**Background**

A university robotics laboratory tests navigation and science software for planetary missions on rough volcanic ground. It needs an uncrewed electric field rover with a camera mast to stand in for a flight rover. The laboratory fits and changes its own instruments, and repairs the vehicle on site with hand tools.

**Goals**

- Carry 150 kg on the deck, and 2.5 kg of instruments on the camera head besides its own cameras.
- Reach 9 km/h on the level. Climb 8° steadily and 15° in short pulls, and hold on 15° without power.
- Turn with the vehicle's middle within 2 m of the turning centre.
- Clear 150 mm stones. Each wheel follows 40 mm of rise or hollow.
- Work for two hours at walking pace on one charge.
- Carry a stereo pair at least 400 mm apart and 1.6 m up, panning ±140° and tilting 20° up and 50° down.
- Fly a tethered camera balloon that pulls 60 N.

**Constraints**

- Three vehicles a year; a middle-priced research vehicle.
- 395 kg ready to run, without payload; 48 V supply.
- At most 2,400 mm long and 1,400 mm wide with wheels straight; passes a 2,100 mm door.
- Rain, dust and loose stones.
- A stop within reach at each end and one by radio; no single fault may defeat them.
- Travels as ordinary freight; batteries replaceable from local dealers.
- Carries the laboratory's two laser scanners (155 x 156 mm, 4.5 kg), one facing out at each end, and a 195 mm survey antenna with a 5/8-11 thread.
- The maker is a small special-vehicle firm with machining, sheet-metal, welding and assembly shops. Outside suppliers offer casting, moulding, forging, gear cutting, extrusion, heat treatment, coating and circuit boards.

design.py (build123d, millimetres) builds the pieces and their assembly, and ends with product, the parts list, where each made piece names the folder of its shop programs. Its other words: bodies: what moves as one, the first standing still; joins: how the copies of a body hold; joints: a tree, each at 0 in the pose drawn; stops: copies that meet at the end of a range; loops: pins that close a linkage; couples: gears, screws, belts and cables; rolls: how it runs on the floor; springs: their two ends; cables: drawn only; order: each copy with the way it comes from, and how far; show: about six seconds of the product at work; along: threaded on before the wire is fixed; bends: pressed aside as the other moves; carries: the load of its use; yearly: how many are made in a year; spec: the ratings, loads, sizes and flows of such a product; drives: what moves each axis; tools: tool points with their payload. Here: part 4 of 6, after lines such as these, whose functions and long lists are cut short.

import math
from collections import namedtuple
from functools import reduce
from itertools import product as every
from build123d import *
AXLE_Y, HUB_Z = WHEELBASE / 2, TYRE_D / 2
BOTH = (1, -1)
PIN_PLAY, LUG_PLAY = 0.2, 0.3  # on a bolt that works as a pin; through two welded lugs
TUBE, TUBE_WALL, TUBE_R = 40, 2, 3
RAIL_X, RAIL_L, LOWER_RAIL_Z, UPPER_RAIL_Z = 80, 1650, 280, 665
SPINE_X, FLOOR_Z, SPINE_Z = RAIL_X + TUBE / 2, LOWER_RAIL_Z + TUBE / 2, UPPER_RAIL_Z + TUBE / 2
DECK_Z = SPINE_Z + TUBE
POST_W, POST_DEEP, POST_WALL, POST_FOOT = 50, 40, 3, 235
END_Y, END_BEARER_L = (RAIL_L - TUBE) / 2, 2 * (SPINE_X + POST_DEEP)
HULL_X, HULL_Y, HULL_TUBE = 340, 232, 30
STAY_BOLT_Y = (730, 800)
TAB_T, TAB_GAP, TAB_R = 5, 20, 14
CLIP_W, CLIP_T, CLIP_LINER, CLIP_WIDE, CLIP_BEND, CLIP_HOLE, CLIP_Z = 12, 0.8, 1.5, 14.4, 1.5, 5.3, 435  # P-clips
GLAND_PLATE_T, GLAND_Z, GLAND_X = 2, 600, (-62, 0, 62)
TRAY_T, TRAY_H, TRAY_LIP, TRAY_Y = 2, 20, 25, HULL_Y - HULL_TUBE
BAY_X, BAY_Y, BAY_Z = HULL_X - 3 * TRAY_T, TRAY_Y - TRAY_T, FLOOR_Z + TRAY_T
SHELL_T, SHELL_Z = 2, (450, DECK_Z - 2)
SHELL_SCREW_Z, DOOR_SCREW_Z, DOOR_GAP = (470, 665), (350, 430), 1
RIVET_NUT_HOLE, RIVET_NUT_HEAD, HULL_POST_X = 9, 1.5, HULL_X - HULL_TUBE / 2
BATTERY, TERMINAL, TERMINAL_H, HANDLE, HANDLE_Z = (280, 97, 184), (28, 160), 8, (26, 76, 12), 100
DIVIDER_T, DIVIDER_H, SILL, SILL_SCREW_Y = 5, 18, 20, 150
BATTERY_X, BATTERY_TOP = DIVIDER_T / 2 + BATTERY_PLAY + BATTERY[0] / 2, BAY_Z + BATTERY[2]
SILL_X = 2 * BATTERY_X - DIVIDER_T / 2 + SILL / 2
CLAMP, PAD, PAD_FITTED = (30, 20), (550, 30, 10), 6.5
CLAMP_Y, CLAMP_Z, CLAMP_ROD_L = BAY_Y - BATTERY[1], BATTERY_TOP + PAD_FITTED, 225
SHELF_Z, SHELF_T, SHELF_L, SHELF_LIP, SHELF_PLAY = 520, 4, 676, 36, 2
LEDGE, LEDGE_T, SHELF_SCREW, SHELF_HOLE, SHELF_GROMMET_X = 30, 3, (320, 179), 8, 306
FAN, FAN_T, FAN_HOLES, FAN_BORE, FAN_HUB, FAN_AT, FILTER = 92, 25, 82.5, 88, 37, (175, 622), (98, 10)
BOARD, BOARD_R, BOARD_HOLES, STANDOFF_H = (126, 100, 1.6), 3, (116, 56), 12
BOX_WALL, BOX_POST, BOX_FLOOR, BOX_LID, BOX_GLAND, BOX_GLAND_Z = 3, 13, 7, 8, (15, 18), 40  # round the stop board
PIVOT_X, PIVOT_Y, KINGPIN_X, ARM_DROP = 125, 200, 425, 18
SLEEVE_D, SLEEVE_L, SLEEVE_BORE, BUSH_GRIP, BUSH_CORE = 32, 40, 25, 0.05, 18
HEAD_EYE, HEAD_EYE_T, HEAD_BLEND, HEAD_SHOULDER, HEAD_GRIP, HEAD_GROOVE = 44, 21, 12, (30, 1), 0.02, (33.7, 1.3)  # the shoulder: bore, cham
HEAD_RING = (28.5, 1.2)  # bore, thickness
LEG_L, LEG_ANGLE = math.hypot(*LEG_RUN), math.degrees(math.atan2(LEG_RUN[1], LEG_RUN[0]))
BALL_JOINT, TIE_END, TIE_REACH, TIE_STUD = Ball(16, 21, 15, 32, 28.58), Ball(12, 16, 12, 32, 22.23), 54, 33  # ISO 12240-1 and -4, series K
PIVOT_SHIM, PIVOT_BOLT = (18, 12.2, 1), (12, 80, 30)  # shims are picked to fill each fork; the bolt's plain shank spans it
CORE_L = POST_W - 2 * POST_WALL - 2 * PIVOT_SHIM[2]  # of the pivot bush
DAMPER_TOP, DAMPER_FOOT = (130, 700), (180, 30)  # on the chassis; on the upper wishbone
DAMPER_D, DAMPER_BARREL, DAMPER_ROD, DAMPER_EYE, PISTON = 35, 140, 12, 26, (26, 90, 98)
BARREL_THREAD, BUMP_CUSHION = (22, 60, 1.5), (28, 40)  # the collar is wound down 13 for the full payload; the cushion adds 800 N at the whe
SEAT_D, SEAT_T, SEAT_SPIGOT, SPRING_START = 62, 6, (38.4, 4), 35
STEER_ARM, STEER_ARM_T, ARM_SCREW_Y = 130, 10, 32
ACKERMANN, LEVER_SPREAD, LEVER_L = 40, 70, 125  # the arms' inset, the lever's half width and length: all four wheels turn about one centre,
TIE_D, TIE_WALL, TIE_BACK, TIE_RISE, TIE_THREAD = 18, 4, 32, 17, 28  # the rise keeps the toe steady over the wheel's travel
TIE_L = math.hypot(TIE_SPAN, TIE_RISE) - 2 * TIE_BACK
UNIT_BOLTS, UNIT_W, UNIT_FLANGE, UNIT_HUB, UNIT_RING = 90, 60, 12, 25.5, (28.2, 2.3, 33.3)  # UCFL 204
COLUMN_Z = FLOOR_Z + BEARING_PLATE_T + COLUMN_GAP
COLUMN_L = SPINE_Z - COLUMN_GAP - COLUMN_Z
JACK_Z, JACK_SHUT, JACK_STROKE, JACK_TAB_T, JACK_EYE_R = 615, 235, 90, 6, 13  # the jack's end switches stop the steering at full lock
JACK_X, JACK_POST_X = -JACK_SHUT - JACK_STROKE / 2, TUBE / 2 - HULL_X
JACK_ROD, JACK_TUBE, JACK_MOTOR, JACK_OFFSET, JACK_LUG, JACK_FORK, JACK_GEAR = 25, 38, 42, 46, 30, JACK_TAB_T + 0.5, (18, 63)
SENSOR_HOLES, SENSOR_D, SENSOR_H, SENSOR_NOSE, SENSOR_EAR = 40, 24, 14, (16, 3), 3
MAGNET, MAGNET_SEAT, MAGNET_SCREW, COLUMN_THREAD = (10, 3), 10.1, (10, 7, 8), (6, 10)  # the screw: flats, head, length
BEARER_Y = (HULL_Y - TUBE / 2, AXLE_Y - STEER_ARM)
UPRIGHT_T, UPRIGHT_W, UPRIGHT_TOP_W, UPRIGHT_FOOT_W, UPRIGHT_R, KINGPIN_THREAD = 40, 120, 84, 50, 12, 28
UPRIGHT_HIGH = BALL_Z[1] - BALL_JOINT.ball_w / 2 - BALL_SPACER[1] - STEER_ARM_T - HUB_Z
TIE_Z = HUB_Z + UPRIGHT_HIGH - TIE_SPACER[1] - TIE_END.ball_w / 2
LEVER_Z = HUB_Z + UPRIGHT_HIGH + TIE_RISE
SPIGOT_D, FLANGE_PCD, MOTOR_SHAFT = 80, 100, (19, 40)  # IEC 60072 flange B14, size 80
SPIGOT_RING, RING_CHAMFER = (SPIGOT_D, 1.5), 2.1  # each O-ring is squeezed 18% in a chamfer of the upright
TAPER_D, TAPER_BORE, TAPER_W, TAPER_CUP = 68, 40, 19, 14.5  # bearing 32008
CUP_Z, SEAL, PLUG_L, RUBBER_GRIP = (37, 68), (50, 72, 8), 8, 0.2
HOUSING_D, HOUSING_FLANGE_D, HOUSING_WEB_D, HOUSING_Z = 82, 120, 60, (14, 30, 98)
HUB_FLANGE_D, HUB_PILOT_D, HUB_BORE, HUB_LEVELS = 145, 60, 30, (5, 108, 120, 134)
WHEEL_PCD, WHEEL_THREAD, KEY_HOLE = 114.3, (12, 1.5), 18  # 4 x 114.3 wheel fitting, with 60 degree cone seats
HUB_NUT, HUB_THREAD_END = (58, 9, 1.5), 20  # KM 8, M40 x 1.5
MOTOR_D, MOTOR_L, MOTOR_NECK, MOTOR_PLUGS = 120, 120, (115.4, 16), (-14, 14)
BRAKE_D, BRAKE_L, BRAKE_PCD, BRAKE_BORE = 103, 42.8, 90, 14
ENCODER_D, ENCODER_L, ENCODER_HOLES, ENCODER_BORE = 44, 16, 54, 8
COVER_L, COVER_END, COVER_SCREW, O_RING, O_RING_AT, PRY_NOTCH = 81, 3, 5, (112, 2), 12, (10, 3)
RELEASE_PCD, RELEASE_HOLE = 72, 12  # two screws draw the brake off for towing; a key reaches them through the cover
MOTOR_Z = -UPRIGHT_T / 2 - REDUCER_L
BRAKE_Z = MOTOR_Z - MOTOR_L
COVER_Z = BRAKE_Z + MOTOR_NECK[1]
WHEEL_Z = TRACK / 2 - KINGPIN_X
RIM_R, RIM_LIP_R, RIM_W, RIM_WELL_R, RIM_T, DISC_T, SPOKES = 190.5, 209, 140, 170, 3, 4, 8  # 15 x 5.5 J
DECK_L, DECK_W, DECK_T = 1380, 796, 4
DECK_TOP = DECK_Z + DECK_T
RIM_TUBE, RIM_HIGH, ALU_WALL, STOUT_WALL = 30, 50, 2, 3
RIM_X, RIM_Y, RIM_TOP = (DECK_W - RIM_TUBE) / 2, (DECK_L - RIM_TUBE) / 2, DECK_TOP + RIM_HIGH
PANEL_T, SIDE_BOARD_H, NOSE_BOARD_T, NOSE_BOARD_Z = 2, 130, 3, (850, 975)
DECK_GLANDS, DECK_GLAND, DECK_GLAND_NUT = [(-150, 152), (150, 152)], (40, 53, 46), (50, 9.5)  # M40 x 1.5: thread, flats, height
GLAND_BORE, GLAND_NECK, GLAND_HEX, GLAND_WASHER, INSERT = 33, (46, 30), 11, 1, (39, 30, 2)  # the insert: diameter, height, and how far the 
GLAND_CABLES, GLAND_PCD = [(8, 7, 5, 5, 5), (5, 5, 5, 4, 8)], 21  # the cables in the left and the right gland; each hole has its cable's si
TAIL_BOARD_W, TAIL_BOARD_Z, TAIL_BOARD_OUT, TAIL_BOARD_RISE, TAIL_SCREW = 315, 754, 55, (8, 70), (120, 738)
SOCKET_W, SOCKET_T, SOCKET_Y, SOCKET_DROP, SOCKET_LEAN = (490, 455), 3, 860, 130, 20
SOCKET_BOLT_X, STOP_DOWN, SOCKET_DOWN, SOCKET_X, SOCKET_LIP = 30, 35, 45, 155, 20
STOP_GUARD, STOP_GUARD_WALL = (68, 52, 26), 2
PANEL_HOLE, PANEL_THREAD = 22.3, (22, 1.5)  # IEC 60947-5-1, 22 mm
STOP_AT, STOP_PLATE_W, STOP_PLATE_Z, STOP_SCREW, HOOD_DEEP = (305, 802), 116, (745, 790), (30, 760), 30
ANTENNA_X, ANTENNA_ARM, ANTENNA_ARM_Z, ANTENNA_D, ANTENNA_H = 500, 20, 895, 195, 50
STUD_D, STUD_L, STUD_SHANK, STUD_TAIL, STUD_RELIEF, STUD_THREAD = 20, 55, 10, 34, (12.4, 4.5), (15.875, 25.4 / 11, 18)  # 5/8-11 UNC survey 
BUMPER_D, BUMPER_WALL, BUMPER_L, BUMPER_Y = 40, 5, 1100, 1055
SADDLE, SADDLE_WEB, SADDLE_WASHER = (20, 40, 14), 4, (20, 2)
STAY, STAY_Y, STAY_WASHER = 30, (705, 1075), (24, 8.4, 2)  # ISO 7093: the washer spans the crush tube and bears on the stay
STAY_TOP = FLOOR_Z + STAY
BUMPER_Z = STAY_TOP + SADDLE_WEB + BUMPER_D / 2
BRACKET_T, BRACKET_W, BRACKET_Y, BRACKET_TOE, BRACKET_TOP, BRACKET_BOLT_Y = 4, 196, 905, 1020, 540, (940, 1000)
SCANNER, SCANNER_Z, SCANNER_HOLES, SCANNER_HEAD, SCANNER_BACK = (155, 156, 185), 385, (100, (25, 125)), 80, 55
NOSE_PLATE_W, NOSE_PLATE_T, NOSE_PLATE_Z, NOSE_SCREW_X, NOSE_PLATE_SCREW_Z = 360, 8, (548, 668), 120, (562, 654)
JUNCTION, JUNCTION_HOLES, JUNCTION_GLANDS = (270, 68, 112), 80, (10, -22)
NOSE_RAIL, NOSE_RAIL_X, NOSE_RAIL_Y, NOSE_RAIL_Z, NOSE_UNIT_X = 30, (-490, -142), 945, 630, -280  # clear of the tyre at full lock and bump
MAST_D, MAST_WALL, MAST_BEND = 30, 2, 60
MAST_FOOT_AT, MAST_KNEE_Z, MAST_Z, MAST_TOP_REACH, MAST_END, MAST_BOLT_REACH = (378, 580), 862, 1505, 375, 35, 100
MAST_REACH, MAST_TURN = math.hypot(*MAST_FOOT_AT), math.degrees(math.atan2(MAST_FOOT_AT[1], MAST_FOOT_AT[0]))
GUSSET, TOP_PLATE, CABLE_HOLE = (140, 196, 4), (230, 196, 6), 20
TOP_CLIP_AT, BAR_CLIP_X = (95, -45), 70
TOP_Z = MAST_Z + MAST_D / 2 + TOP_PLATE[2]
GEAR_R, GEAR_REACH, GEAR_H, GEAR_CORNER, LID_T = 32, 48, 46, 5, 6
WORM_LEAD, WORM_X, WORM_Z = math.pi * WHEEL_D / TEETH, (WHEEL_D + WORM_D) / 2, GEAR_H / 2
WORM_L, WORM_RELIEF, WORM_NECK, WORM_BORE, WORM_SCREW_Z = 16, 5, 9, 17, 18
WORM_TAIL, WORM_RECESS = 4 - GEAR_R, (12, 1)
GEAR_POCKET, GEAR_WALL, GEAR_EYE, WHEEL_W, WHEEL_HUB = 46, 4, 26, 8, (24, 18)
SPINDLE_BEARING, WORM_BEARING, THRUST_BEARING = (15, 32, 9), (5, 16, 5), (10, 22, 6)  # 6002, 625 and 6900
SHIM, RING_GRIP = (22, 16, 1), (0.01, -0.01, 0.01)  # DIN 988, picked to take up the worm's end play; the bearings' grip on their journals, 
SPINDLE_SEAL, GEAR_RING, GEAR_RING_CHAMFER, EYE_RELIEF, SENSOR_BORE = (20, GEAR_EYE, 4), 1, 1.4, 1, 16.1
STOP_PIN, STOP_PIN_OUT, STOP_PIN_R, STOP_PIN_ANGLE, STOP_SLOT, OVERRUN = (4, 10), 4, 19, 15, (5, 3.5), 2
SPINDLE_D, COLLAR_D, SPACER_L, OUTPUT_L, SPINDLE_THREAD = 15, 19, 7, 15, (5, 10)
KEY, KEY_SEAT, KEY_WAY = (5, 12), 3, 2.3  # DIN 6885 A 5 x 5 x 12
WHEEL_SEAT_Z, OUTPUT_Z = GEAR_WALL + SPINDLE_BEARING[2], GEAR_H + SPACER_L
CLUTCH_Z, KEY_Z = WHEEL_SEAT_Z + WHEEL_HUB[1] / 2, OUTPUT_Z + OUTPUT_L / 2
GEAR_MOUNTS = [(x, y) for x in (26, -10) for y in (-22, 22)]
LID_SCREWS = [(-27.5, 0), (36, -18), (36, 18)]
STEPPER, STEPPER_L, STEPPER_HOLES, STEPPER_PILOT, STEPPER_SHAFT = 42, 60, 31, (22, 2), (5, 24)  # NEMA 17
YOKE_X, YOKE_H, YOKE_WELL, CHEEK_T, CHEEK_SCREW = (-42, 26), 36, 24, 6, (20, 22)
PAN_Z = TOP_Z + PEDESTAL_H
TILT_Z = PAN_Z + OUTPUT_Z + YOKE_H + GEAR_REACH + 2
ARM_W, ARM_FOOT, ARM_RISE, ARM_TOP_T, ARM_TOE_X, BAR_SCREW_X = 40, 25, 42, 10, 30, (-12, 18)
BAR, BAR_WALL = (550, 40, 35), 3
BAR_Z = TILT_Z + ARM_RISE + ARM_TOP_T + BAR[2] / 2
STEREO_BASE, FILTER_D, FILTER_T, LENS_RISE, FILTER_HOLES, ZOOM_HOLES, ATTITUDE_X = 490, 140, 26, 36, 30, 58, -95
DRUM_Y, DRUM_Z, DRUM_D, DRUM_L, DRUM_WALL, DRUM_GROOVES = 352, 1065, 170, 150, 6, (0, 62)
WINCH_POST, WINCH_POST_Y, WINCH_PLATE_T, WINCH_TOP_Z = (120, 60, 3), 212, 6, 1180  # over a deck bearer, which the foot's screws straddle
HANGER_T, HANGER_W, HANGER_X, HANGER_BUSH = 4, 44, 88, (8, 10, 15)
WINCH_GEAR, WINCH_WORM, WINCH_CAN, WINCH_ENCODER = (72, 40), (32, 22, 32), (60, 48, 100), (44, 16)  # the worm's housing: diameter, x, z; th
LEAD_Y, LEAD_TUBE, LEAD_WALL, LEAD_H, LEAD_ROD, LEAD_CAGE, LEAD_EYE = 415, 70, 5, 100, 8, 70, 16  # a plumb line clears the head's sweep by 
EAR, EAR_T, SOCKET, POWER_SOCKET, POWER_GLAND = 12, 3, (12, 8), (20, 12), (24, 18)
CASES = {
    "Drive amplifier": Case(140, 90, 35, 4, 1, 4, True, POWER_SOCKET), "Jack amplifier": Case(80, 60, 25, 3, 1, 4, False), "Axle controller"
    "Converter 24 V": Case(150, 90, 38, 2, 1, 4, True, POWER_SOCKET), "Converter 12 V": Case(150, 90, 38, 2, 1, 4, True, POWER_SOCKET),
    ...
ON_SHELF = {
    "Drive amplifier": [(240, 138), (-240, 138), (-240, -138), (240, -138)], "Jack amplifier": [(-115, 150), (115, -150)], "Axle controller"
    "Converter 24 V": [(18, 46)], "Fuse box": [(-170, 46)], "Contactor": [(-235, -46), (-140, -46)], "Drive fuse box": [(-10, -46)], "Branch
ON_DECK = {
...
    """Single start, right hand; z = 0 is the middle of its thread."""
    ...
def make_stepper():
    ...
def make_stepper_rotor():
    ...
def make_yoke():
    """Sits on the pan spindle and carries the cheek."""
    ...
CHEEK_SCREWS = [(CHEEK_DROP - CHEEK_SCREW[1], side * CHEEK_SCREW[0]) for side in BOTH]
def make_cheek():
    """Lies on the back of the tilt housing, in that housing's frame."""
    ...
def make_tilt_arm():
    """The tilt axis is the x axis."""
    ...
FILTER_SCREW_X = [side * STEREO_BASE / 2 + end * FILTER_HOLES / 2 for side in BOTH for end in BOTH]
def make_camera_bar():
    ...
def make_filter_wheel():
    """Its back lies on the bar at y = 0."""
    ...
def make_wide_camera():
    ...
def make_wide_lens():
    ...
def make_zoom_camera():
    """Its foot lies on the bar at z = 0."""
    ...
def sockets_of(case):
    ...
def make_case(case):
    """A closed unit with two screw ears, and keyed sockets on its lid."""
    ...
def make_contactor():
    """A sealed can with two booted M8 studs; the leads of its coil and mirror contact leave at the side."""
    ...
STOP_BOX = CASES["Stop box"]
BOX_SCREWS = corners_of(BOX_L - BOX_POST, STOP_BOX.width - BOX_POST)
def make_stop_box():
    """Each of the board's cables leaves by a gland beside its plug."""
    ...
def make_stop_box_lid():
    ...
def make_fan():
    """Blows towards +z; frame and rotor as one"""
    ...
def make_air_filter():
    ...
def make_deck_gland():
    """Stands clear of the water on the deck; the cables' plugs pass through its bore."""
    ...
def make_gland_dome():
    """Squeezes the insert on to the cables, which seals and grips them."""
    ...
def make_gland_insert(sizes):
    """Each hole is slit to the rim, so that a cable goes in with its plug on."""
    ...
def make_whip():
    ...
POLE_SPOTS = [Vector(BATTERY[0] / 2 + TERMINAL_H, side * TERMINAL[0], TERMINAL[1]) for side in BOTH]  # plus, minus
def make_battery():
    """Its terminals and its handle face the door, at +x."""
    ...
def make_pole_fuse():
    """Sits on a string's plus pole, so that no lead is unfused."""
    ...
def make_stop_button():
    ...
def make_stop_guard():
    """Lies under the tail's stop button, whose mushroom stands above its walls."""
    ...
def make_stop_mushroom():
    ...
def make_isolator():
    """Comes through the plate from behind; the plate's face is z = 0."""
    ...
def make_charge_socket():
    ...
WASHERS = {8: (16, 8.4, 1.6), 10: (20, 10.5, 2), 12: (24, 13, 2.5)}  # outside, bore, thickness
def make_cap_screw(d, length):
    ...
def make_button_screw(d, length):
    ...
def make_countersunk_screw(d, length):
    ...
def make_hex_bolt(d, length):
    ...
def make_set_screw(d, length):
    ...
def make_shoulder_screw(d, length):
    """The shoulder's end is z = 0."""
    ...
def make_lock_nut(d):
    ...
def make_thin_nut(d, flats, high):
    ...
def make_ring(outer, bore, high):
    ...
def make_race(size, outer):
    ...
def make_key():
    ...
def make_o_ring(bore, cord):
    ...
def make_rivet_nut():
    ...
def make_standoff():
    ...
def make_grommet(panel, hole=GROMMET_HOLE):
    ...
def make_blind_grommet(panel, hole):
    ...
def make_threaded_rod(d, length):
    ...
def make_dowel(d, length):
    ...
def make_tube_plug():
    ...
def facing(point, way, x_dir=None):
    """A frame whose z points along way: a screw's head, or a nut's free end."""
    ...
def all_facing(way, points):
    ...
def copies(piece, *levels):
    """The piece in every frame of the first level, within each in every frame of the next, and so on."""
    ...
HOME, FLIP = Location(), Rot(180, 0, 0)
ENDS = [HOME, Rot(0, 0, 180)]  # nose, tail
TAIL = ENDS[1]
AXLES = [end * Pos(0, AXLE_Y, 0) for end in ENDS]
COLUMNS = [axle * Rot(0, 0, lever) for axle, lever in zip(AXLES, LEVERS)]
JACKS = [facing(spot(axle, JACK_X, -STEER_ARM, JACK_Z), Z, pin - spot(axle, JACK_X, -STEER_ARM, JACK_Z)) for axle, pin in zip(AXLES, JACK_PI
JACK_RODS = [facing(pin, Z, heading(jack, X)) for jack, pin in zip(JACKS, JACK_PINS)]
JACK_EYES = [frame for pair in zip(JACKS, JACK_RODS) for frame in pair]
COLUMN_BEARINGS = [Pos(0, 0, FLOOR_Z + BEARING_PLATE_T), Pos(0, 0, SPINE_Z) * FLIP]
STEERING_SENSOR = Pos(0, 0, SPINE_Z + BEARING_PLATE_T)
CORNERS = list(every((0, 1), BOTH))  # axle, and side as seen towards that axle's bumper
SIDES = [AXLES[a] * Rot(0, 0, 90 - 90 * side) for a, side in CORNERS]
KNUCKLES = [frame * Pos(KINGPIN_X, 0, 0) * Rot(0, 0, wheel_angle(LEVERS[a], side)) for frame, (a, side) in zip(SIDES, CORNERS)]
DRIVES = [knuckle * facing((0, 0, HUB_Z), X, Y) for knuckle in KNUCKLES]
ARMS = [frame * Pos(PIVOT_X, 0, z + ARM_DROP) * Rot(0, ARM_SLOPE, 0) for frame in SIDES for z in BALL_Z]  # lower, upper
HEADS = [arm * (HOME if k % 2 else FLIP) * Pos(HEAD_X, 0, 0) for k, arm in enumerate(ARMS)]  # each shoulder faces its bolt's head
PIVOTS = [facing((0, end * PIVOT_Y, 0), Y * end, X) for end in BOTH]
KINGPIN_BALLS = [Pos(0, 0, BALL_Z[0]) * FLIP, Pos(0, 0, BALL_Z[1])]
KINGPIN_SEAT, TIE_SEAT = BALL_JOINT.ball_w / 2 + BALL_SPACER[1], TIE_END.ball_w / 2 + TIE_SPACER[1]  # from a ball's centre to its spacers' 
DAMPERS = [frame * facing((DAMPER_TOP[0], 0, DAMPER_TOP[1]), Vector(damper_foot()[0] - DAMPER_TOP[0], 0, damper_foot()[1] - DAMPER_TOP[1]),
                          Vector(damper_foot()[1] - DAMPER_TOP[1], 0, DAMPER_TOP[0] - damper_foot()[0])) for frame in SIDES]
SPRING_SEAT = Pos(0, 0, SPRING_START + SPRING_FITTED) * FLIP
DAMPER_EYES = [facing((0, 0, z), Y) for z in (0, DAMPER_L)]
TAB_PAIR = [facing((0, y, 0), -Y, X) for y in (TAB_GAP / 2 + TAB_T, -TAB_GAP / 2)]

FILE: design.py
TIE_BALLS = [[COLUMNS[a] * Pos(side * LEVER_SPREAD, -LEVER_L, TIE_Z + TIE_RISE), knuckle * Pos(-ACKERMANN, -side * STEER_ARM, TIE_Z)] for knuckle, (a, side) in zip(KNUCKLES, CORNERS)]
TIES = [facing(inner.position, (outer.position - inner.position).cross(Z.cross(outer.position - inner.position)), outer.position - inner.position) for inner, outer in TIE_BALLS]
TIE_ENDS = [Rot(0, 0, 180), Pos(TIE_L + 2 * TIE_BACK, 0, 0)]
HULL_POSTS = [Pos(side * HULL_POST_X, end * (HULL_Y - HULL_TUBE / 2), 0) * Rot(0, 0, 90 - 90 * side) for side in BOTH for end in BOTH]
SHELL_NUTS = [post * facing((HULL_TUBE / 2, 0, z), X) for post in HULL_POSTS for z in (*DOOR_SCREW_Z, *SHELL_SCREW_Z)]
FRAME_CRUSH_TUBES = [*[Pos(side * RAIL_X, end * y, FLOOR_Z) for end in BOTH for y in STAY_BOLT_Y for side in BOTH],
                     *[Pos(*at, DECK_Z) for at in DECK_BOLTS], *[Pos(side * SOCKET_BOLT_X, -END_Y, DECK_Z) for side in BOTH]]
BATTERIES = [end * Pos(BATTERY_X, half * CLAMP_Y + side * BATTERY[1] / 2, BAY_Z) for end in ENDS for half in (-1, 1) for side in (-1, 1)]
POLE_FUSES = [battery * facing(POLE_SPOTS[0], X) for battery in BATTERIES[3::4]]
GLAND_PLATE = facing((0, BAY_Y, 0), Y, -X)
AIR_WAYS = [GLAND_PLATE * Pos(-side * FAN_AT[0], FAN_AT[1], 0) for side in BOTH]  # in, out
FANS = [end * AIR_WAYS[0] * FLIP for end in ENDS]
CLAMPS = [Pos(0, side * CLAMP_Y, CLAMP_Z) for side in BOTH]
BOX_FRAME = Pos(*ON_SHELF["Stop box"][0], SHELF_Z + SHELF_T)
BOARD_FRAME = BOX_FRAME * Pos(0, 0, BOX_FLOOR + STANDOFF_H)
GLAND_FRAMES = [Pos(*at, DECK_TOP) for at in DECK_GLANDS]
SOCKET_FRAMES = [TAIL * SOCKET_FACE.location * Pos(*at) for at in SOCKET_SPOTS]
STOP_FRAME = Pos(STOP_AT[0], DECK_L / 2 + SOCKET_T, 0) * facing((0, 0, 0), Y, -X)
STOPS = [SOCKET_FRAMES[0] * Pos(0, 0, STOP_GUARD_WALL), STOP_FRAME * Pos(0, STOP_AT[1])]
SIDE_BOARDS = [end * facing((DECK_W / 2, 0, 0), X, Y) for end in ENDS]
NOSE_BOARD = facing((0, DECK_L / 2, 0), Y, -X)
NOSE_PLATE = facing((0, RAIL_L / 2, 0), Y, -X)
JUNCTION_FRAME = Pos(0, RAIL_L / 2 + NOSE_PLATE_T, JUNCTION_Z)
SCANNERS = [end * Pos(0, BRACKET_Y + BRACKET_T, SCANNER_Z) for end in ENDS]
ANTENNA_FRAME = Pos(ANTENNA_X, -RIM_Y, ANTENNA_ARM_Z + ANTENNA_ARM / 2)
MAST_LEGS = [Rot(0, 0, angle) for angle in (MAST_TURN, -MAST_TURN, 180 - MAST_TURN, MAST_TURN - 180)]
MAST_FEET = [Pos(x * MAST_FOOT_AT[0], y * MAST_FOOT_AT[1], RIM_TOP) * Rot(0, 0, 90 - 90 * x) for x in BOTH for y in BOTH]
GUSSET_Z = MAST_Z - MAST_D / 2 - GUSSET[2]
GEARS = [Pos(0, 0, PAN_Z), facing((YOKE_X[1], 0, TILT_Z), -X, -Z)]  # pan, tilt
WORM_FRAME = facing((WORM_X, 0, WORM_Z), Y, -X)
STEPPER_FRAME = facing((WORM_X, GEAR_R, WORM_Z), -Y, -X)
GEAR_SENSORS = [gear * FLIP for gear in GEARS]
BAR_FRAME = Pos(0, 0, BAR_Z)
WIDE_CAMERAS = [BAR_FRAME * Pos(side * STEREO_BASE / 2, BAR[1] / 2, 0) for side in BOTH]
ZOOM_CAMERA = BAR_FRAME * Pos(0, 0, BAR[2] / 2)
POST_CLIPS = [AXLES[a] * facing((side * SPINE_X, -PIVOT_Y, CLIP_Z), X * -side, Z) for a, side in CORNERS]
TOP_CLIP, BAR_CLIP = Pos(*TOP_CLIP_AT, TOP_Z) * Rot(0, 0, 180), BAR_FRAME * facing((BAR_CLIP_X, -BAR[1] / 2, 0), -Y, X)
WINCH = Pos(0, DRUM_Y, DRUM_Z)
DRUM_ENDS = [WINCH * facing((side * DRUM_L / 2, 0, 0), X * side, -Z) for side in BOTH]
WINCH_MOTOR = WINCH * Pos(HANGER_X + HANGER_T, 0, 0)
WINCH_CAN_FRAME = WINCH_MOTOR * facing((WINCH_WORM[1], -WINCH_CAN[1], WINCH_WORM[2]), -Y)
LEAD_Z = WINCH_TOP_Z + WINCH_PLATE_T
LEAD_TOP = LEAD_Z + LEAD_H + LEAD_CAGE + WINCH_PLATE_T
UNITS = {
    **{name: [Pos(*at, SHELF_Z + SHELF_T) for at in spots] for name, spots in ON_SHELF.items()},
    **{name: [Pos(*at, DECK_TOP) for at in spots] for name, spots in ON_DECK.items()},
    **{name: [Pos(at[0], at[1] + y, DECK_TOP + RACK[2])] for name, at, y in zip(("Radio", "Network switch"), RACK_AT, RACK_UNIT_Y)},
    "Head controller": [Pos(0, 0, GUSSET_Z) * FLIP], "Attitude sensor": [ZOOM_CAMERA * Pos(ATTITUDE_X, 0, 0)],
    "Stop receiver": [Pos(NOSE_UNIT_X, NOSE_RAIL_Y, NOSE_RAIL_Z + NOSE_RAIL / 2)]}
UNIT_SCREWS = {d: [(name, frame * Pos(x, y, EAR_T)) for name, frames in UNITS.items() if CASES[name].screw == d for frame in frames for x, y in case_holes(name)] for d in (3, 4)}


def unit(name):
    return copies(make_case(CASES[name]), UNITS[name])


if __name__ == "__main__":
    assembly = Compound(children=[
        *copies(make_lower_rail(), ENDS, Pos(RAIL_X, 0, LOWER_RAIL_Z)),  # Lower rail
        *copies(make_upper_rail(), ENDS, Pos(RAIL_X, 0, UPPER_RAIL_Z)),  # Upper rail
        *copies(make_end_tie(), ENDS, Pos(0, END_Y, LOWER_RAIL_Z)),  # End tie
        *copies(make_tow_eye(), ENDS, facing((0, RAIL_L / 2, LOWER_RAIL_Z), X, Y)),  # Tow eye
        *copies(make_end_bearer(), ENDS, Pos(0, END_Y, DECK_Z - TUBE / 2)),  # End bearer
        *copies(make_deck_bearer(), ENDS, [Pos(0, y, DECK_Z - TUBE / 2) for y in BEARER_Y]),  # Deck bearer
        *copies(make_floor_bearer(), ENDS, Pos(0, HULL_Y - HULL_TUBE / 2, FLOOR_Z + HULL_TUBE / 2)),  # Floor bearer
        *copies(make_hull_post(), HULL_POSTS, Pos(0, 0, FLOOR_Z + HULL_TUBE)),  # Hull post
        *copies(make_pivot_post(), SIDES, [Pos(SPINE_X, end * PIVOT_Y, POST_FOOT) for end in BOTH], Rot(0, 0, -90)),  # Pivot post
        *copies(make_bearing_plate(), AXLES, [Pos(0, 0, z) for z in (FLOOR_Z, SPINE_Z)]),  # Bearing plate
        *copies(make_jack_post(), AXLES, Pos(JACK_POST_X, -STEER_ARM, JACK_Z + JACK_TAB_T / 2)),  # Jack post
        *copies(make_jack_tab(), AXLES, Pos(JACK_X, -STEER_ARM, JACK_Z - JACK_TAB_T / 2)),  # Jack tab
        *copies(make_damper_tab(), SIDES, Pos(DAMPER_TOP[0], 0, DAMPER_TOP[1]), TAB_PAIR),  # Damper tab
        *copies(make_gland_plate(), ENDS, GLAND_PLATE),  # Gland plate
        *copies(make_shelf_ledge(), ENDS, Pos(0, -BAY_Y, SHELF_Z - LEDGE_T)),  # Shelf ledge
        *copies(make_frame_crush_tube(), FRAME_CRUSH_TUBES),  # Frame crush tube
        Pos(0, 0, FLOOR_Z) * make_battery_tray(),  # Battery tray-1
        facing((0, 0, FLOOR_Z + TRAY_T), -Y, X) * make_long_divider(),  # Long divider-1

        facing((0, 0, BAY_Z), X, Y) * make_cross_divider(),  # Cross divider-1
        *copies(make_grommet(GLAND_PLATE_T), ENDS, all_facing(Y, [(x, BAY_Y, GLAND_Z) for x in GLAND_X])),  # Hull grommet
        *copies(make_grommet(SHELF_T), [Pos(*at, SHELF_Z) for at in SHELF_GROMMETS]),  # Plate grommet
        *copies(make_fan(), FANS),  # Fan
        *copies(make_air_filter(), ENDS, AIR_WAYS, Pos(0, 0, GLAND_PLATE_T)),  # Air filter
        *copies(make_cap_screw(4, 35), FANS, [Pos(*at, FAN_T) for at in FAN_SCREWS]),  # Fan screw
        *copies(make_cap_screw(4, 8), ENDS, AIR_WAYS[1] * FLIP, [Pos(*at) for at in FAN_SCREWS]),  # Filter screw
        *copies(make_rivet_nut(), SHELL_NUTS),  # Rivet nut
        *copies(make_battery_liner(), ENDS, Pos(BATTERY_X, 0, BAY_Z + DIVIDER_H), ENDS, Pos(0, DIVIDER_T / 2, 0)),  # Battery liner
        *copies(make_battery(), BATTERIES),  # Battery
        *copies(make_pole_fuse(), POLE_FUSES),  # Pole fuse
        *copies(make_battery_clamp(), CLAMPS),  # Battery clamp
        *copies(make_battery_pad(), CLAMPS),  # Battery pad
        *copies(make_clamp_pillar(), [Pos(*at, CLAMP_Z) for at in CLAMP_SCREWS]),  # Clamp pillar
        *copies(make_ring(*WASHERS[8]), [Pos(*at, FLOOR_Z) * FLIP for at in CLAMP_SCREWS]),  # Clamp washer
        *copies(make_threaded_rod(8, CLAMP_ROD_L), [Pos(*at, CLAMP_Z + CLAMP[1] - 2) for at in CLAMP_SCREWS]),  # Clamp rod
        *copies(make_lock_nut(8), [Pos(*at, FLOOR_Z - WASHERS[8][2]) * FLIP for at in CLAMP_SCREWS]),  # Clamp nut
        *copies(make_battery_sill(), ENDS, Pos(SILL_X, 0, BAY_Z)),  # Battery sill
        *copies(make_cap_screw(8, 20), [Pos(*at, FLOOR_Z) * FLIP for at in SILL_SCREWS]),  # Sill screw
        Pos(0, 0, SHELF_Z) * make_shelf(),  # Shelf-1
        *copies(make_button_screw(6, 20), [Pos(*at, SHELF_Z + SHELF_T) for at in SHELF_SCREWS]),  # Shelf screw
        *copies(make_lock_nut(6), [Pos(*at, SHELF_Z - LEDGE_T) * FLIP for at in SHELF_SCREWS]),  # Shelf nut
        *unit("Drive amplifier"),  # Drive amplifier
        *unit("Jack amplifier"),  # Jack amplifier
        *unit("Axle controller"),  # Axle controller
        *unit("Converter 24 V"),  # Converter 24 V
        *copies(make_contactor(), UNITS["Contactor"]),  # Contactor
        *unit("Fuse box"),  # Fuse box
        *unit("Drive fuse box"),  # Drive fuse box
        *unit("Branch fuse box"),  # Branch fuse box
        BOX_FRAME * make_stop_box(),  # Stop box-1
        BOX_FRAME * Pos(0, 0, STOP_BOX.height) * make_stop_box_lid(),  # Stop box lid-1
        *copies(make_cap_screw(4, 16), BOX_FRAME, [Pos(*at, STOP_BOX.height + BOX_LID) for at in BOX_SCREWS]),  # Box screw
        *copies(make_standoff(), BOARD_FRAME, [Pos(x, y, -STANDOFF_H) for x, y in corners_of(*BOARD_HOLES)]),  # Standoff
        BOARD_FRAME * make_stop_board(),  # Stop board-1
        *copies(make_cap_screw(3, 6), BOARD_FRAME, [Pos(x, y, BOARD[2]) for x, y in corners_of(*BOARD_HOLES)]),  # Board screw
        *copies(make_hull_shell(), ENDS),  # Hull shell
        *copies(make_battery_door(), ENDS, facing((HULL_X + RIVET_NUT_HEAD, 0, 0), X, Y)),  # Battery door
        *copies(make_button_screw(6, 20), SHELL_NUTS, Pos(0, 0, RIVET_NUT_HEAD + SHELL_T)),  # Shell screw

        *copies(make_wishbone_leg(), ARMS, [HOME, FLIP], Pos(SLEEVE_D / 2, PIVOT_Y, 0) * Rot(0, 0, -LEG_ANGLE)),  # Wishbone leg
        *copies(make_wishbone_sleeve(), ARMS, PIVOTS),  # Wishbone sleeve
        *copies(make_wishbone_head(), HEADS),  # Wishbone head
        *copies(make_wishbone_tab(), ARMS[1::2], Pos(DAMPER_FOOT[0], 0, DAMPER_FOOT[1]), TAB_PAIR),  # Wishbone tab
        *copies(make_pivot_bush(), ARMS, PIVOTS),  # Pivot bush
        *copies(make_pivot_core(), ARMS, PIVOTS),  # Pivot core
        *copies(make_ring(*PIVOT_SHIM), ARMS, PIVOTS, [HOME, FLIP], Pos(0, 0, CORE_L / 2)),  # Pivot shim
        *copies(make_hex_bolt(*PIVOT_BOLT[:2]), ARMS, PIVOTS, Pos(0, 0, POST_W / 2)),  # Pivot bolt
        *copies(make_ring(*WASHERS[12]), ARMS, PIVOTS, FLIP * Pos(0, 0, POST_W / 2)),  # Pivot washer
        *copies(make_lock_nut(12), ARMS, PIVOTS, FLIP * Pos(0, 0, POST_W / 2 + WASHERS[12][2])),  # Pivot nut
        *copies(make_ball_joint(), HEADS, Pos(BALL_X, 0, 0)),  # Ball joint
        *copies(make_ring(HEAD_GROOVE[0], *HEAD_RING), HEADS, Pos(BALL_X, 0, -BALL_JOINT.eye_w / 2) * FLIP),  # Retaining ring
        *copies(make_rod_end_ball(BALL_JOINT), KNUCKLES, KINGPIN_BALLS),  # Kingpin ball
        *copies(make_ball_spacer(), KNUCKLES, KINGPIN_BALLS, [HOME, FLIP], Pos(0, 0, -KINGPIN_SEAT)),  # Ball spacer
        *copies(make_cap_screw(16, 65), KNUCKLES, KINGPIN_BALLS[0] * Pos(0, 0, KINGPIN_SEAT)),  # Lower kingpin bolt
        *copies(make_cap_screw(16, 75), KNUCKLES, KINGPIN_BALLS[1] * Pos(0, 0, KINGPIN_SEAT)),  # Upper kingpin bolt
        *copies(make_damper_body(), DAMPERS),  # Damper body
        *copies(make_damper_rod(), DAMPERS),  # Damper rod
        *copies(make_spring_seat(), DAMPERS, SPRING_SEAT),  # Spring seat
        *copies(make_ring(BUMP_CUSHION[0], DAMPER_ROD, BUMP_CUSHION[1]), DAMPERS, SPRING_SEAT * Pos(0, 0, SEAT_SPIGOT[1])),  # Bump cushion
        *copies(make_spring_collar(), DAMPERS, Pos(0, 0, SPRING_START)),  # Spring collar
        *copies(make_spring(), DAMPERS, Pos(0, 0, SPRING_START)),  # Spring
        *copies(make_hex_bolt(10, 45), DAMPERS, DAMPER_EYES, Pos(0, 0, TAB_GAP / 2 + TAB_T)),  # Damper bolt
        *copies(make_lock_nut(10), DAMPERS, DAMPER_EYES, FLIP * Pos(0, 0, TAB_GAP / 2 + TAB_T)),  # Damper nut

        *copies(make_steering_column(), COLUMNS, Pos(0, 0, COLUMN_Z)),  # Steering column
        *copies(make_steering_lever(), COLUMNS, Pos(0, 0, LEVER_Z)),  # Steering lever
        *copies(make_jack_arm(), COLUMNS, Pos(0, 0, JACK_Z - JACK_TAB_T / 2)),  # Jack arm
        *copies(make_column_bearing(), AXLES, COLUMN_BEARINGS),  # Column bearing
        *copies(make_column_bearing_ring(), AXLES, COLUMN_BEARINGS),  # Column bearing ring
        *copies(make_set_screw(6, 6), AXLES, COLUMN_BEARINGS, [facing(start + way * (JOURNAL_FIT / 2 + 6), way) for way, start in RING_SCREWS]),  # Ring screw
        *copies(make_ring(*WASHERS[10]), AXLES, COLUMN_BEARINGS, [Pos(x, y, UNIT_FLANGE) for x, y in circle_of(2, UNIT_BOLTS)]),  # Column washer
        *copies(make_cap_screw(10, 25), AXLES, COLUMN_BEARINGS, [Pos(x, y, UNIT_FLANGE + WASHERS[10][2]) for x, y in circle_of(2, UNIT_BOLTS)]),  # Column bolt
        *copies(make_jack(), JACKS),  # Jack
        *copies(make_jack_rod(), JACK_RODS),  # Jack rod
        *copies(make_shoulder_screw(10, JACK_LUG), JACK_EYES, Pos(0, 0, JACK_LUG / 2) * FLIP),  # Jack pin
        *copies(make_ring(*WASHERS[8]), JACK_EYES, Pos(0, 0, JACK_LUG / 2)),  # Jack washer
        *copies(make_lock_nut(8), JACK_EYES, Pos(0, 0, JACK_LUG / 2 + WASHERS[8][2])),  # Jack nut
        *copies(make_tie_rod(), TIES, Pos(TIE_BACK, 0, 0)),  # Tie rod
        *copies(make_rod_end(TIE_END), TIES, TIE_ENDS),  # Tie rod end
        *copies(make_thin_nut(12, 18, 6), TIES, TIE_ENDS, facing((-TIE_BACK, 0, 0), X, Y)),  # Tie rod nut
        *copies(make_rod_end_ball(TIE_END), sum(TIE_BALLS, [])),  # Tie ball
        *copies(make_tie_spacer(), sum(TIE_BALLS, []), [FLIP, HOME], Pos(0, 0, -TIE_SEAT)),  # Tie spacer
        *copies(make_cap_screw(12, 60), sum(TIE_BALLS, []), FLIP * Pos(0, 0, TIE_SEAT)),  # Tie bolt
        *copies(make_lock_nut(12), sum(TIE_BALLS, []), Pos(0, 0, TIE_SEAT + STEER_ARM_T)),  # Tie nut
        *copies(make_magnet_screw(), COLUMNS, Pos(0, 0, COLUMN_Z + COLUMN_L)),  # Magnet screw
        *copies(make_ring(MAGNET[0], 0, MAGNET[1]), GEARS, Pos(0, 0, GEAR_WALL)),  # Magnet
        *copies(make_angle_sensor(), [axle * STEERING_SENSOR for axle in AXLES] + GEAR_SENSORS),  # Angle sensor
        *copies(make_cap_screw(3, 8), [axle * STEERING_SENSOR for axle in AXLES] + GEAR_SENSORS, [Pos(x, y, SENSOR_EAR) for x, y in circle_of(2, SENSOR_HOLES)]),  # Sensor screw

        *copies(make_upright(), DRIVES),  # Upright
        *copies(make_steering_arm(), [knuckle * Pos(0, 0, HUB_Z + UPRIGHT_HIGH + STEER_ARM_T / 2) * Rot(90 - 90 * side, 0, 0) for knuckle, (_, side) in zip(KNUCKLES, CORNERS)]),  # Steering arm
        *copies(make_cap_screw(10, 25), KNUCKLES, [Pos(0, side * ARM_SCREW_Y, HUB_Z + UPRIGHT_HIGH + STEER_ARM_T) for side in BOTH]),  # Arm screw
        *copies(make_bearing_housing(), DRIVES),  # Bearing housing
        *copies(make_bearing_cup(), DRIVES, [Pos(0, 0, CUP_Z[0]) * FLIP, Pos(0, 0, CUP_Z[1])]),  # Bearing cup
        *copies(make_bearing_cone(), DRIVES, [Pos(0, 0, CUP_Z[0]) * FLIP, Pos(0, 0, CUP_Z[1])]),  # Bearing cone
        *copies(make_lip_seal(*SEAL), DRIVES, Pos(0, 0, HOUSING_Z[2]) * FLIP),  # Hub seal
        *copies(make_o_ring(*SPIGOT_RING), DRIVES, [Pos(0, 0, side * (UPRIGHT_T - SPIGOT_RING[1]) / 2) for side in BOTH]),  # Spigot seal
        *copies(make_hub_plug(), DRIVES, Pos(0, 0, HUB_LEVELS[3] - 1) * FLIP),  # Hub plug
        *copies(make_hub(), DRIVES),  # Hub
        *copies(make_hub_nut(), DRIVES, Pos(0, 0, CUP_Z[0] - TAPER_W - HUB_NUT[1])),  # Hub nut
        *copies(make_cap_screw(10, 65), DRIVES, [Pos(x, y, HOUSING_Z[1]) for x, y in circle_of(4, FLANGE_PCD, 45)]),  # Drive bolt
        *copies(make_reducer(), DRIVES, Pos(0, 0, -UPRIGHT_T / 2)),  # Reducer
        *copies(make_reducer_output(), DRIVES, Pos(0, 0, -UPRIGHT_T / 2)),  # Reducer output
        *copies(make_reducer_input(), DRIVES, Pos(0, 0, -UPRIGHT_T / 2)),  # Reducer input
        *copies(make_motor(), DRIVES, Pos(0, 0, MOTOR_Z)),  # Motor
        *copies(make_motor_rotor(), DRIVES, Pos(0, 0, MOTOR_Z)),  # Motor rotor
        *copies(make_cap_screw(6, 120), DRIVES, [Pos(x, y, BRAKE_Z + 10) * FLIP for x, y in circle_of(4, FLANGE_PCD, 45)]),  # Motor screw
        *copies(make_brake(), DRIVES, Pos(0, 0, BRAKE_Z)),  # Brake
        *copies(make_brake_disc(), DRIVES, Pos(0, 0, BRAKE_Z)),  # Brake disc
        *copies(make_cap_screw(5, 50), DRIVES, [Pos(x, y, BRAKE_Z - BRAKE_L) * FLIP for x, y in circle_of(3, BRAKE_PCD, 90)]),  # Brake screw
        *copies(make_encoder(), DRIVES, Pos(0, 0, BRAKE_Z - BRAKE_L)),  # Encoder
        *copies(make_encoder_disc(), DRIVES, Pos(0, 0, BRAKE_Z - BRAKE_L)),  # Encoder disc
        *copies(make_cap_screw(3, 8), DRIVES, [Pos(x, y, BRAKE_Z - BRAKE_L - 3) * FLIP for x, y in circle_of(2, ENCODER_HOLES)]),  # Encoder screw
        *copies(make_o_ring(*O_RING), DRIVES, Pos(0, 0, COVER_Z - O_RING_AT)),  # Cover seal
        *copies(make_brake_cover(), DRIVES, Pos(0, 0, COVER_Z)),  # Brake cover
        *copies(make_button_screw(4, 8), DRIVES, [facing((side * MOTOR_D / 2, 0, COVER_Z - COVER_SCREW), X * side) for side in BOTH]),  # Cover screw
        *copies(make_blind_grommet(COVER_END, RELEASE_HOLE), DRIVES, [Pos(*at, COVER_Z - COVER_L + COVER_END) * FLIP for at in RELEASE_SCREWS]),  # Cover plug
        *copies(make_rim(), DRIVES, Pos(0, 0, WHEEL_Z)),  # Rim
        *copies(make_tyre(), DRIVES, Pos(0, 0, WHEEL_Z)),  # Tyre
        *copies(make_wheel_bolt(), DRIVES, [Pos(x, y, WHEEL_BOLT_Z) for x, y in circle_of(4, WHEEL_PCD)]),  # Wheel bolt
        *copies(make_hub_cap(), DRIVES, Pos(0, 0, HUB_LEVELS[2] + DISC_T)),  # Hub cap

        Pos(0, 0, DECK_Z) * make_deck_plate(),  # Deck plate-1
        *copies(make_ring(DECK_GLAND[1], DECK_GLAND[0] + PIN_PLAY, GLAND_WASHER), GLAND_FRAMES),  # Gland washer
        *copies(make_deck_gland(), GLAND_FRAMES),  # Deck gland
        GLAND_FRAMES[0] * Pos(0, 0, GLAND_HEX) * make_gland_insert(GLAND_CABLES[0]),  # Left insert-1
        GLAND_FRAMES[1] * Pos(0, 0, GLAND_HEX) * make_gland_insert(GLAND_CABLES[1]),  # Right insert-1
        *copies(make_gland_dome(), GLAND_FRAMES),  # Gland dome
        *copies(make_thin_nut(DECK_GLAND[0], *DECK_GLAND_NUT), [Pos(*at, DECK_Z) * FLIP for at in DECK_GLANDS]),  # Gland nut
        *copies(make_side_rim(), ENDS, Pos(RIM_X, 0, DECK_TOP + RIM_HIGH / 2)),  # Side rim
        *copies(make_rim_crush_tube(), [Pos(*at, RIM_TOP) for at in MAST_BOLTS]),  # Rim crush tube
        Pos(0, RIM_Y, DECK_TOP + RIM_HIGH / 2) * make_nose_rim(),  # Nose rim-1
        TAIL * Pos(0, RIM_Y, DECK_TOP + RIM_HIGH / 2) * make_tail_rim(),  # Tail rim-1
        *copies(make_nose_post(), [Pos(side * RIM_X, RIM_Y, RIM_TOP) for side in BOTH]),  # Nose post
        Pos(-RIM_X, -RIM_Y, RIM_TOP) * make_tail_post(),  # Tail post-1
        Pos(RIM_X, -RIM_Y, RIM_TOP) * make_antenna_post(),  # Antenna post-1
        Pos(DECK_W / 2, -RIM_Y, ANTENNA_ARM_Z) * make_antenna_arm(),  # Antenna arm-1
        ANTENNA_FRAME * make_antenna_stud(),  # Antenna stud-1
        ANTENNA_FRAME * FLIP * Pos(0, 0, ANTENNA_ARM) * make_lock_nut(10),  # Stud nut-1
        ANTENNA_FRAME * Pos(0, 0, STUD_L) * make_antenna(),  # Antenna-1
        *copies(make_cap_screw(8, 55), [Pos(*at, DECK_TOP) for at in DECK_BOLTS]),  # Deck bolt
        *copies(make_lock_nut(8), [Pos(*at, SPINE_Z) * FLIP for at in DECK_BOLTS]),  # Deck nut
        *copies(make_side_board(), SIDE_BOARDS),  # Side board
        NOSE_BOARD * make_nose_board(),  # Nose board-1
        TAIL * Pos(0, DECK_L / 2, 0) * make_tail_board(),  # Tail board-1
        *copies(make_button_screw(4.8, 13), SIDE_BOARDS, [Pos(*at, PANEL_T) for at in SIDE_SCREWS]),  # Side screw
        *copies(make_button_screw(4.8, 13), NOSE_BOARD, [Pos(*at, NOSE_BOARD_T) for at in NOSE_SCREWS]),  # Nose screw
        *copies(make_button_screw(4.8, 13), TAIL, all_facing(Y, [(side * TAIL_SCREW[0], DECK_L / 2 + PANEL_T, TAIL_SCREW[1]) for side in BOTH])),  # Tail screw
        TAIL * make_socket_plate(),  # Socket plate-1
        *copies(make_cap_screw(8, 55), TAIL, [Pos(side * SOCKET_BOLT_X, END_Y, DECK_Z + SOCKET_T) for side in BOTH]),  # Socket bolt
        *copies(make_lock_nut(8), TAIL, [Pos(side * SOCKET_BOLT_X, END_Y, SPINE_Z) * FLIP for side in BOTH]),  # Socket nut
        STOP_FRAME * Pos(0, 0, -SOCKET_T) * make_stop_plate(),  # Stop plate-1
        STOP_FRAME * make_stop_hood(),  # Stop hood-1
        *copies(make_button_screw(4.8, 13), STOP_FRAME, [Pos(side * STOP_SCREW[0], STOP_SCREW[1]) for side in BOTH]),  # Stop screw
        SOCKET_FRAMES[0] * make_stop_guard(),  # Stop guard-1
        *copies(make_stop_button(), STOPS),  # Stop button
        *copies(make_stop_mushroom(), STOPS),  # Stop mushroom
        SOCKET_FRAMES[1] * make_isolator(),  # Isolator-1
        SOCKET_FRAMES[2] * make_charge_socket(),  # Charge socket-1
        *copies(make_thin_nut(PANEL_THREAD[0], 27, 6), [*[frame * FLIP * Pos(0, 0, SOCKET_T) for frame in (SOCKET_FRAMES[0], STOPS[1], SOCKET_FRAMES[2])], SOCKET_FRAMES[1]]),  # Panel nut
        *copies(make_rack(), [Pos(*at, DECK_TOP) for at in RACK_AT]),  # Rack
        *copies(make_button_screw(4, 8), [Pos(*at, DECK_TOP) for at in RACK_AT], [Pos(*at, RACK_T) for at in RACK_SCREWS]),  # Rack screw
        *unit("Converter 12 V"),  # Converter 12 V
        *unit("Computer"),  # Computer
        *unit("Camera computer"),  # Camera computer
        *unit("Payload supply"),  # Payload supply
        *unit("Inverter"),  # Inverter
        *unit("Position receiver"),  # Position receiver
        *unit("Patch box"),  # Patch box
        *unit("Charger"),  # Charger
        *unit("Radio"),  # Radio
        UNITS["Radio"][0] * Pos(*sockets_of(CASES["Radio"])[0]) * Pos(0, 0, SOCKET[1]) * make_whip(),  # Whip-1
        *unit("Network switch"),  # Network switch
        *unit("Head controller"),  # Head controller
        *unit("Attitude sensor"),  # Attitude sensor
        *unit("Stop receiver"),  # Stop receiver
        *copies(make_cap_screw(4, 8), [frame for _, frame in UNIT_SCREWS[4]]),  # Unit screw M4
        *copies(make_cap_screw(3, 6), [frame for _, frame in UNIT_SCREWS[3]]),  # Unit screw M3

        *copies(make_bumper_stay(), ENDS, [Pos(side * RAIL_X, 0, FLOOR_Z + STAY / 2) for side in BOTH]),  # Bumper stay
        *copies(make_bumper(), ENDS, Pos(0, BUMPER_Y, BUMPER_Z)),  # Bumper
        *copies(make_stay_crush_tube(), ENDS, [Pos(side * RAIL_X, y, STAY_TOP) for y in (*STAY_BOLT_Y, *BRACKET_BOLT_Y, BUMPER_Y) for side in BOTH]),  # Stay crush tube
        *copies(make_bumper_saddle(), ENDS, [Pos(side * RAIL_X, BUMPER_Y, STAY_TOP) for side in BOTH]),  # Bumper saddle
        *copies(make_saddle_washer(), ENDS, [Pos(side * RAIL_X, BUMPER_Y, BUMPER_Z + BUMPER_D / 2) for side in BOTH]),  # Saddle washer
        *copies(make_tube_plug(), ENDS, [facing((side * BUMPER_L / 2, BUMPER_Y, BUMPER_Z), X * side) for side in BOTH]),  # Bumper plug
        *copies(make_hex_bolt(8, 90), ENDS, [Pos(side * RAIL_X, y, FLOOR_Z - TUBE) * FLIP for y in STAY_BOLT_Y for side in BOTH]),  # Stay bolt
        *copies(make_ring(*STAY_WASHER), ENDS, [Pos(side * RAIL_X, y, STAY_TOP) for y in STAY_BOLT_Y for side in BOTH]),  # Stay washer
        *copies(make_lock_nut(8), ENDS, [Pos(side * RAIL_X, y, STAY_TOP + STAY_WASHER[2]) for y in STAY_BOLT_Y for side in BOTH]),  # Stay nut
        *copies(make_hex_bolt(8, 90), ENDS, [Pos(side * RAIL_X, BUMPER_Y, FLOOR_Z) * FLIP for side in BOTH]),  # Bumper bolt
        *copies(make_lock_nut(8), ENDS, [Pos(side * RAIL_X, BUMPER_Y, BUMPER_Z + BUMPER_D / 2 + SADDLE_WASHER[1]) for side in BOTH]),  # Bumper nut
        *copies(make_scanner_bracket(), ENDS),  # Scanner bracket
        *copies(make_cap_screw(6, 45), ENDS, [Pos(side * RAIL_X, y, STAY_TOP + BRACKET_T) for side in BOTH for y in BRACKET_BOLT_Y]),  # Bracket bolt
        *copies(make_lock_nut(6), ENDS, [Pos(side * RAIL_X, y, FLOOR_Z) * FLIP for side in BOTH for y in BRACKET_BOLT_Y]),  # Bracket nut
        *copies(make_scanner(), SCANNERS),  # Scanner
        *copies(make_scanner_window(), SCANNERS),  # Scanner window

        *copies(make_cap_screw(8, 12), SCANNERS, all_facing(-Y, [(x, -BRACKET_T, z) for x, z in SCANNER_SCREWS])),  # Scanner screw
        NOSE_PLATE * make_nose_plate(),  # Nose plate-1
        *copies(make_button_screw(6, 20), NOSE_PLATE, [Pos(*at, NOSE_PLATE_T) for at in NOSE_PLATE_SCREWS]),  # Plate screw
        *copies(make_lock_nut(6), NOSE_PLATE, [Pos(*at, -POST_WALL) * FLIP for at in NOSE_PLATE_SCREWS]),  # Plate nut
        Pos(NOSE_RAIL_X[1] - NOSE_RAIL / 2 - 3, RAIL_L / 2 + NOSE_PLATE_T, NOSE_RAIL_Z) * make_rail_stub(),  # Rail stub-1
        Pos(0, NOSE_RAIL_Y, NOSE_RAIL_Z) * make_nose_rail(),  # Nose rail-1
        JUNCTION_FRAME * make_junction_box(),  # Junction box-1
        *copies(make_cap_screw(5, 16), JUNCTION_FRAME, all_facing(-Y, [(side * JUNCTION_HOLES / 2, -NOSE_PLATE_T, 0) for side in BOTH])),  # Junction screw

        *copies(make_mast_leg(), MAST_LEGS),  # Mast leg
        *copies(make_mast_crush_tube(), MAST_LEGS, Pos(MAST_BOLT_REACH, 0, MAST_Z + MAST_D / 2)),  # Mast crush tube
        *copies(make_mast_foot(), MAST_FEET),  # Mast foot
        Pos(0, 0, GUSSET_Z) * make_mast_gusset(),  # Mast gusset-1
        *copies(make_cap_screw(6, 70), [Pos(*at, DECK_Z) * FLIP for at in MAST_BOLTS]),  # Foot bolt
        *copies(make_lock_nut(6), [Pos(*at, MAST_LEG_Z) for at in MAST_BOLTS]),  # Foot nut
        Pos(0, 0, TOP_Z - TOP_PLATE[2]) * make_top_plate(),  # Top plate-1
        Pos(0, 0, TOP_Z) * FLIP * make_grommet(TOP_PLATE[2], CABLE_HOLE),  # Head grommet-1
        *copies(make_cap_screw(6, 50), [Pos(*at, TOP_Z) for at in TOP_BOLTS]),  # Top bolt
        *copies(make_lock_nut(6), [Pos(*at, GUSSET_Z) * FLIP for at in TOP_BOLTS]),  # Top nut
        Pos(0, 0, TOP_Z) * make_pedestal(),  # Pedestal-1
        *copies(make_countersunk_screw(4, 30), [Pos(*at, TOP_Z - TOP_PLATE[2]) * FLIP for at in GEAR_MOUNTS]),  # Pedestal screw
        *copies(make_gear_housing(), GEARS),  # Gear housing
        *copies(make_gear_lid(), GEARS, Pos(0, 0, GEAR_H)),  # Gear lid
        *copies(make_countersunk_screw(3, 12), GEARS, [Pos(*at, GEAR_H + LID_T) for at in LID_SCREWS]),  # Lid screw
        *copies(make_lip_seal(*SPINDLE_SEAL), GEARS, Pos(0, 0, GEAR_H + LID_T) * FLIP),  # Spindle seal
        *copies(make_o_ring(GEAR_POCKET, GEAR_RING), GEARS, Pos(0, 0, GEAR_H - GEAR_RING / 2)),  # Lid seal
        *copies(make_o_ring(SENSOR_NOSE[0], GEAR_RING), GEARS, Pos(0, 0, GEAR_RING / 2)),  # Sensor seal
        *copies(make_dowel(*STOP_PIN), GEARS, Pos(*STOP_PIN_AT, GEAR_H + LID_T + STOP_PIN_OUT - STOP_PIN[1])),  # Stop pin
        *copies(make_race(SPINDLE_BEARING, True), GEARS, [Pos(0, 0, z) for z in (GEAR_WALL, COLLAR_Z[1])]),  # Spindle bearing
        *copies(make_race(SPINDLE_BEARING, False), GEARS, [Pos(0, 0, z) for z in (GEAR_WALL, COLLAR_Z[1])]),  # Spindle bearing ring
        *copies(make_spindle(), GEARS),  # Spindle
        *copies(make_key(), GEARS, Pos(SPINDLE_D / 2 - KEY_SEAT, 0, KEY_Z)),  # Key
        *copies(make_clutch_ring(), GEARS, Pos(0, 0, CLUTCH_Z)),  # Clutch ring
        *copies(make_worm_wheel(), GEARS, Pos(0, 0, WORM_Z)),  # Worm wheel
        *copies(make_spindle_spacer(), GEARS, Pos(0, 0, GEAR_H)),  # Spindle spacer
        *copies(make_ring(22, 5.5, 2), GEARS, Pos(0, 0, OUTPUT_Z + OUTPUT_L)),  # End washer
        *copies(make_cap_screw(5, 10), GEARS, Pos(0, 0, OUTPUT_Z + OUTPUT_L + 2)),  # End screw
        *copies(make_worm(), GEARS, WORM_FRAME),  # Worm
        *copies(make_set_screw(3, 4), GEARS, WORM_FRAME, facing((STEPPER_SHAFT[0] / 2 + 3.5, 0, WORM_SCREW_Z), X)),  # Worm screw
        *copies(make_race(WORM_BEARING, True), GEARS, WORM_FRAME, Pos(0, 0, WORM_TAIL)),  # Worm bearing
        *copies(make_race(WORM_BEARING, False), GEARS, WORM_FRAME, Pos(0, 0, WORM_TAIL)),  # Worm bearing ring
        *copies(make_race(THRUST_BEARING, True), GEARS, WORM_FRAME, Pos(0, 0, WORM_SHOULDER)),  # Thrust bearing
        *copies(make_race(THRUST_BEARING, False), GEARS, WORM_FRAME, Pos(0, 0, WORM_SHOULDER)),  # Thrust bearing ring
        *copies(make_ring(*SHIM), GEARS, WORM_FRAME, Pos(0, 0, WORM_SHOULDER + THRUST_BEARING[2])),  # Shim
        *copies(make_stepper(), GEARS, STEPPER_FRAME),  # Stepper
        *copies(make_stepper_rotor(), GEARS, STEPPER_FRAME),  # Stepper rotor
        *copies(make_cap_screw(3, 65), GEARS, STEPPER_FRAME, [Pos(*at, -STEPPER_L) * FLIP for at in STEPPER_SCREWS]),  # Stepper screw
        GEARS[0] * Pos(0, 0, OUTPUT_Z) * make_yoke(),  # Yoke-1
        GEARS[1] * Pos(0, 0, -CHEEK_T) * make_cheek(),  # Cheek-1
        *copies(make_cap_screw(5, 16), GEARS[1], [Pos(*at, -CHEEK_T) * FLIP for at in CHEEK_SCREWS]),  # Cheek screw
        *copies(make_cap_screw(4, 12), GEARS[1], [Pos(*at, -CHEEK_T) * FLIP for at in GEAR_MOUNTS]),  # Housing screw
        Pos(0, 0, TILT_Z) * make_tilt_arm(),  # Tilt arm-1
        BAR_FRAME * make_camera_bar(),  # Camera bar-1
        *copies(make_cap_screw(5, 12), BAR_FRAME, [Pos(x, 0, BAR_WALL - BAR[2] / 2) for x in BAR_SCREW_X]),  # Bar screw
        *copies(make_filter_wheel(), WIDE_CAMERAS),  # Filter wheel
        *copies(make_wide_camera(), WIDE_CAMERAS),  # Wide camera
        *copies(make_wide_lens(), WIDE_CAMERAS),  # Wide lens
        *copies(make_ring(34, 0, 2), WIDE_CAMERAS, facing((0, FILTER_T + 4, LENS_RISE), Y)),  # Wide glass
        *copies(make_cap_screw(4, 10), BAR_FRAME, all_facing(-Y, [(x, BAR[1] / 2 - BAR_WALL, 0) for x in FILTER_SCREW_X])),  # Camera screw
        ZOOM_CAMERA * make_zoom_camera(),  # Zoom camera-1
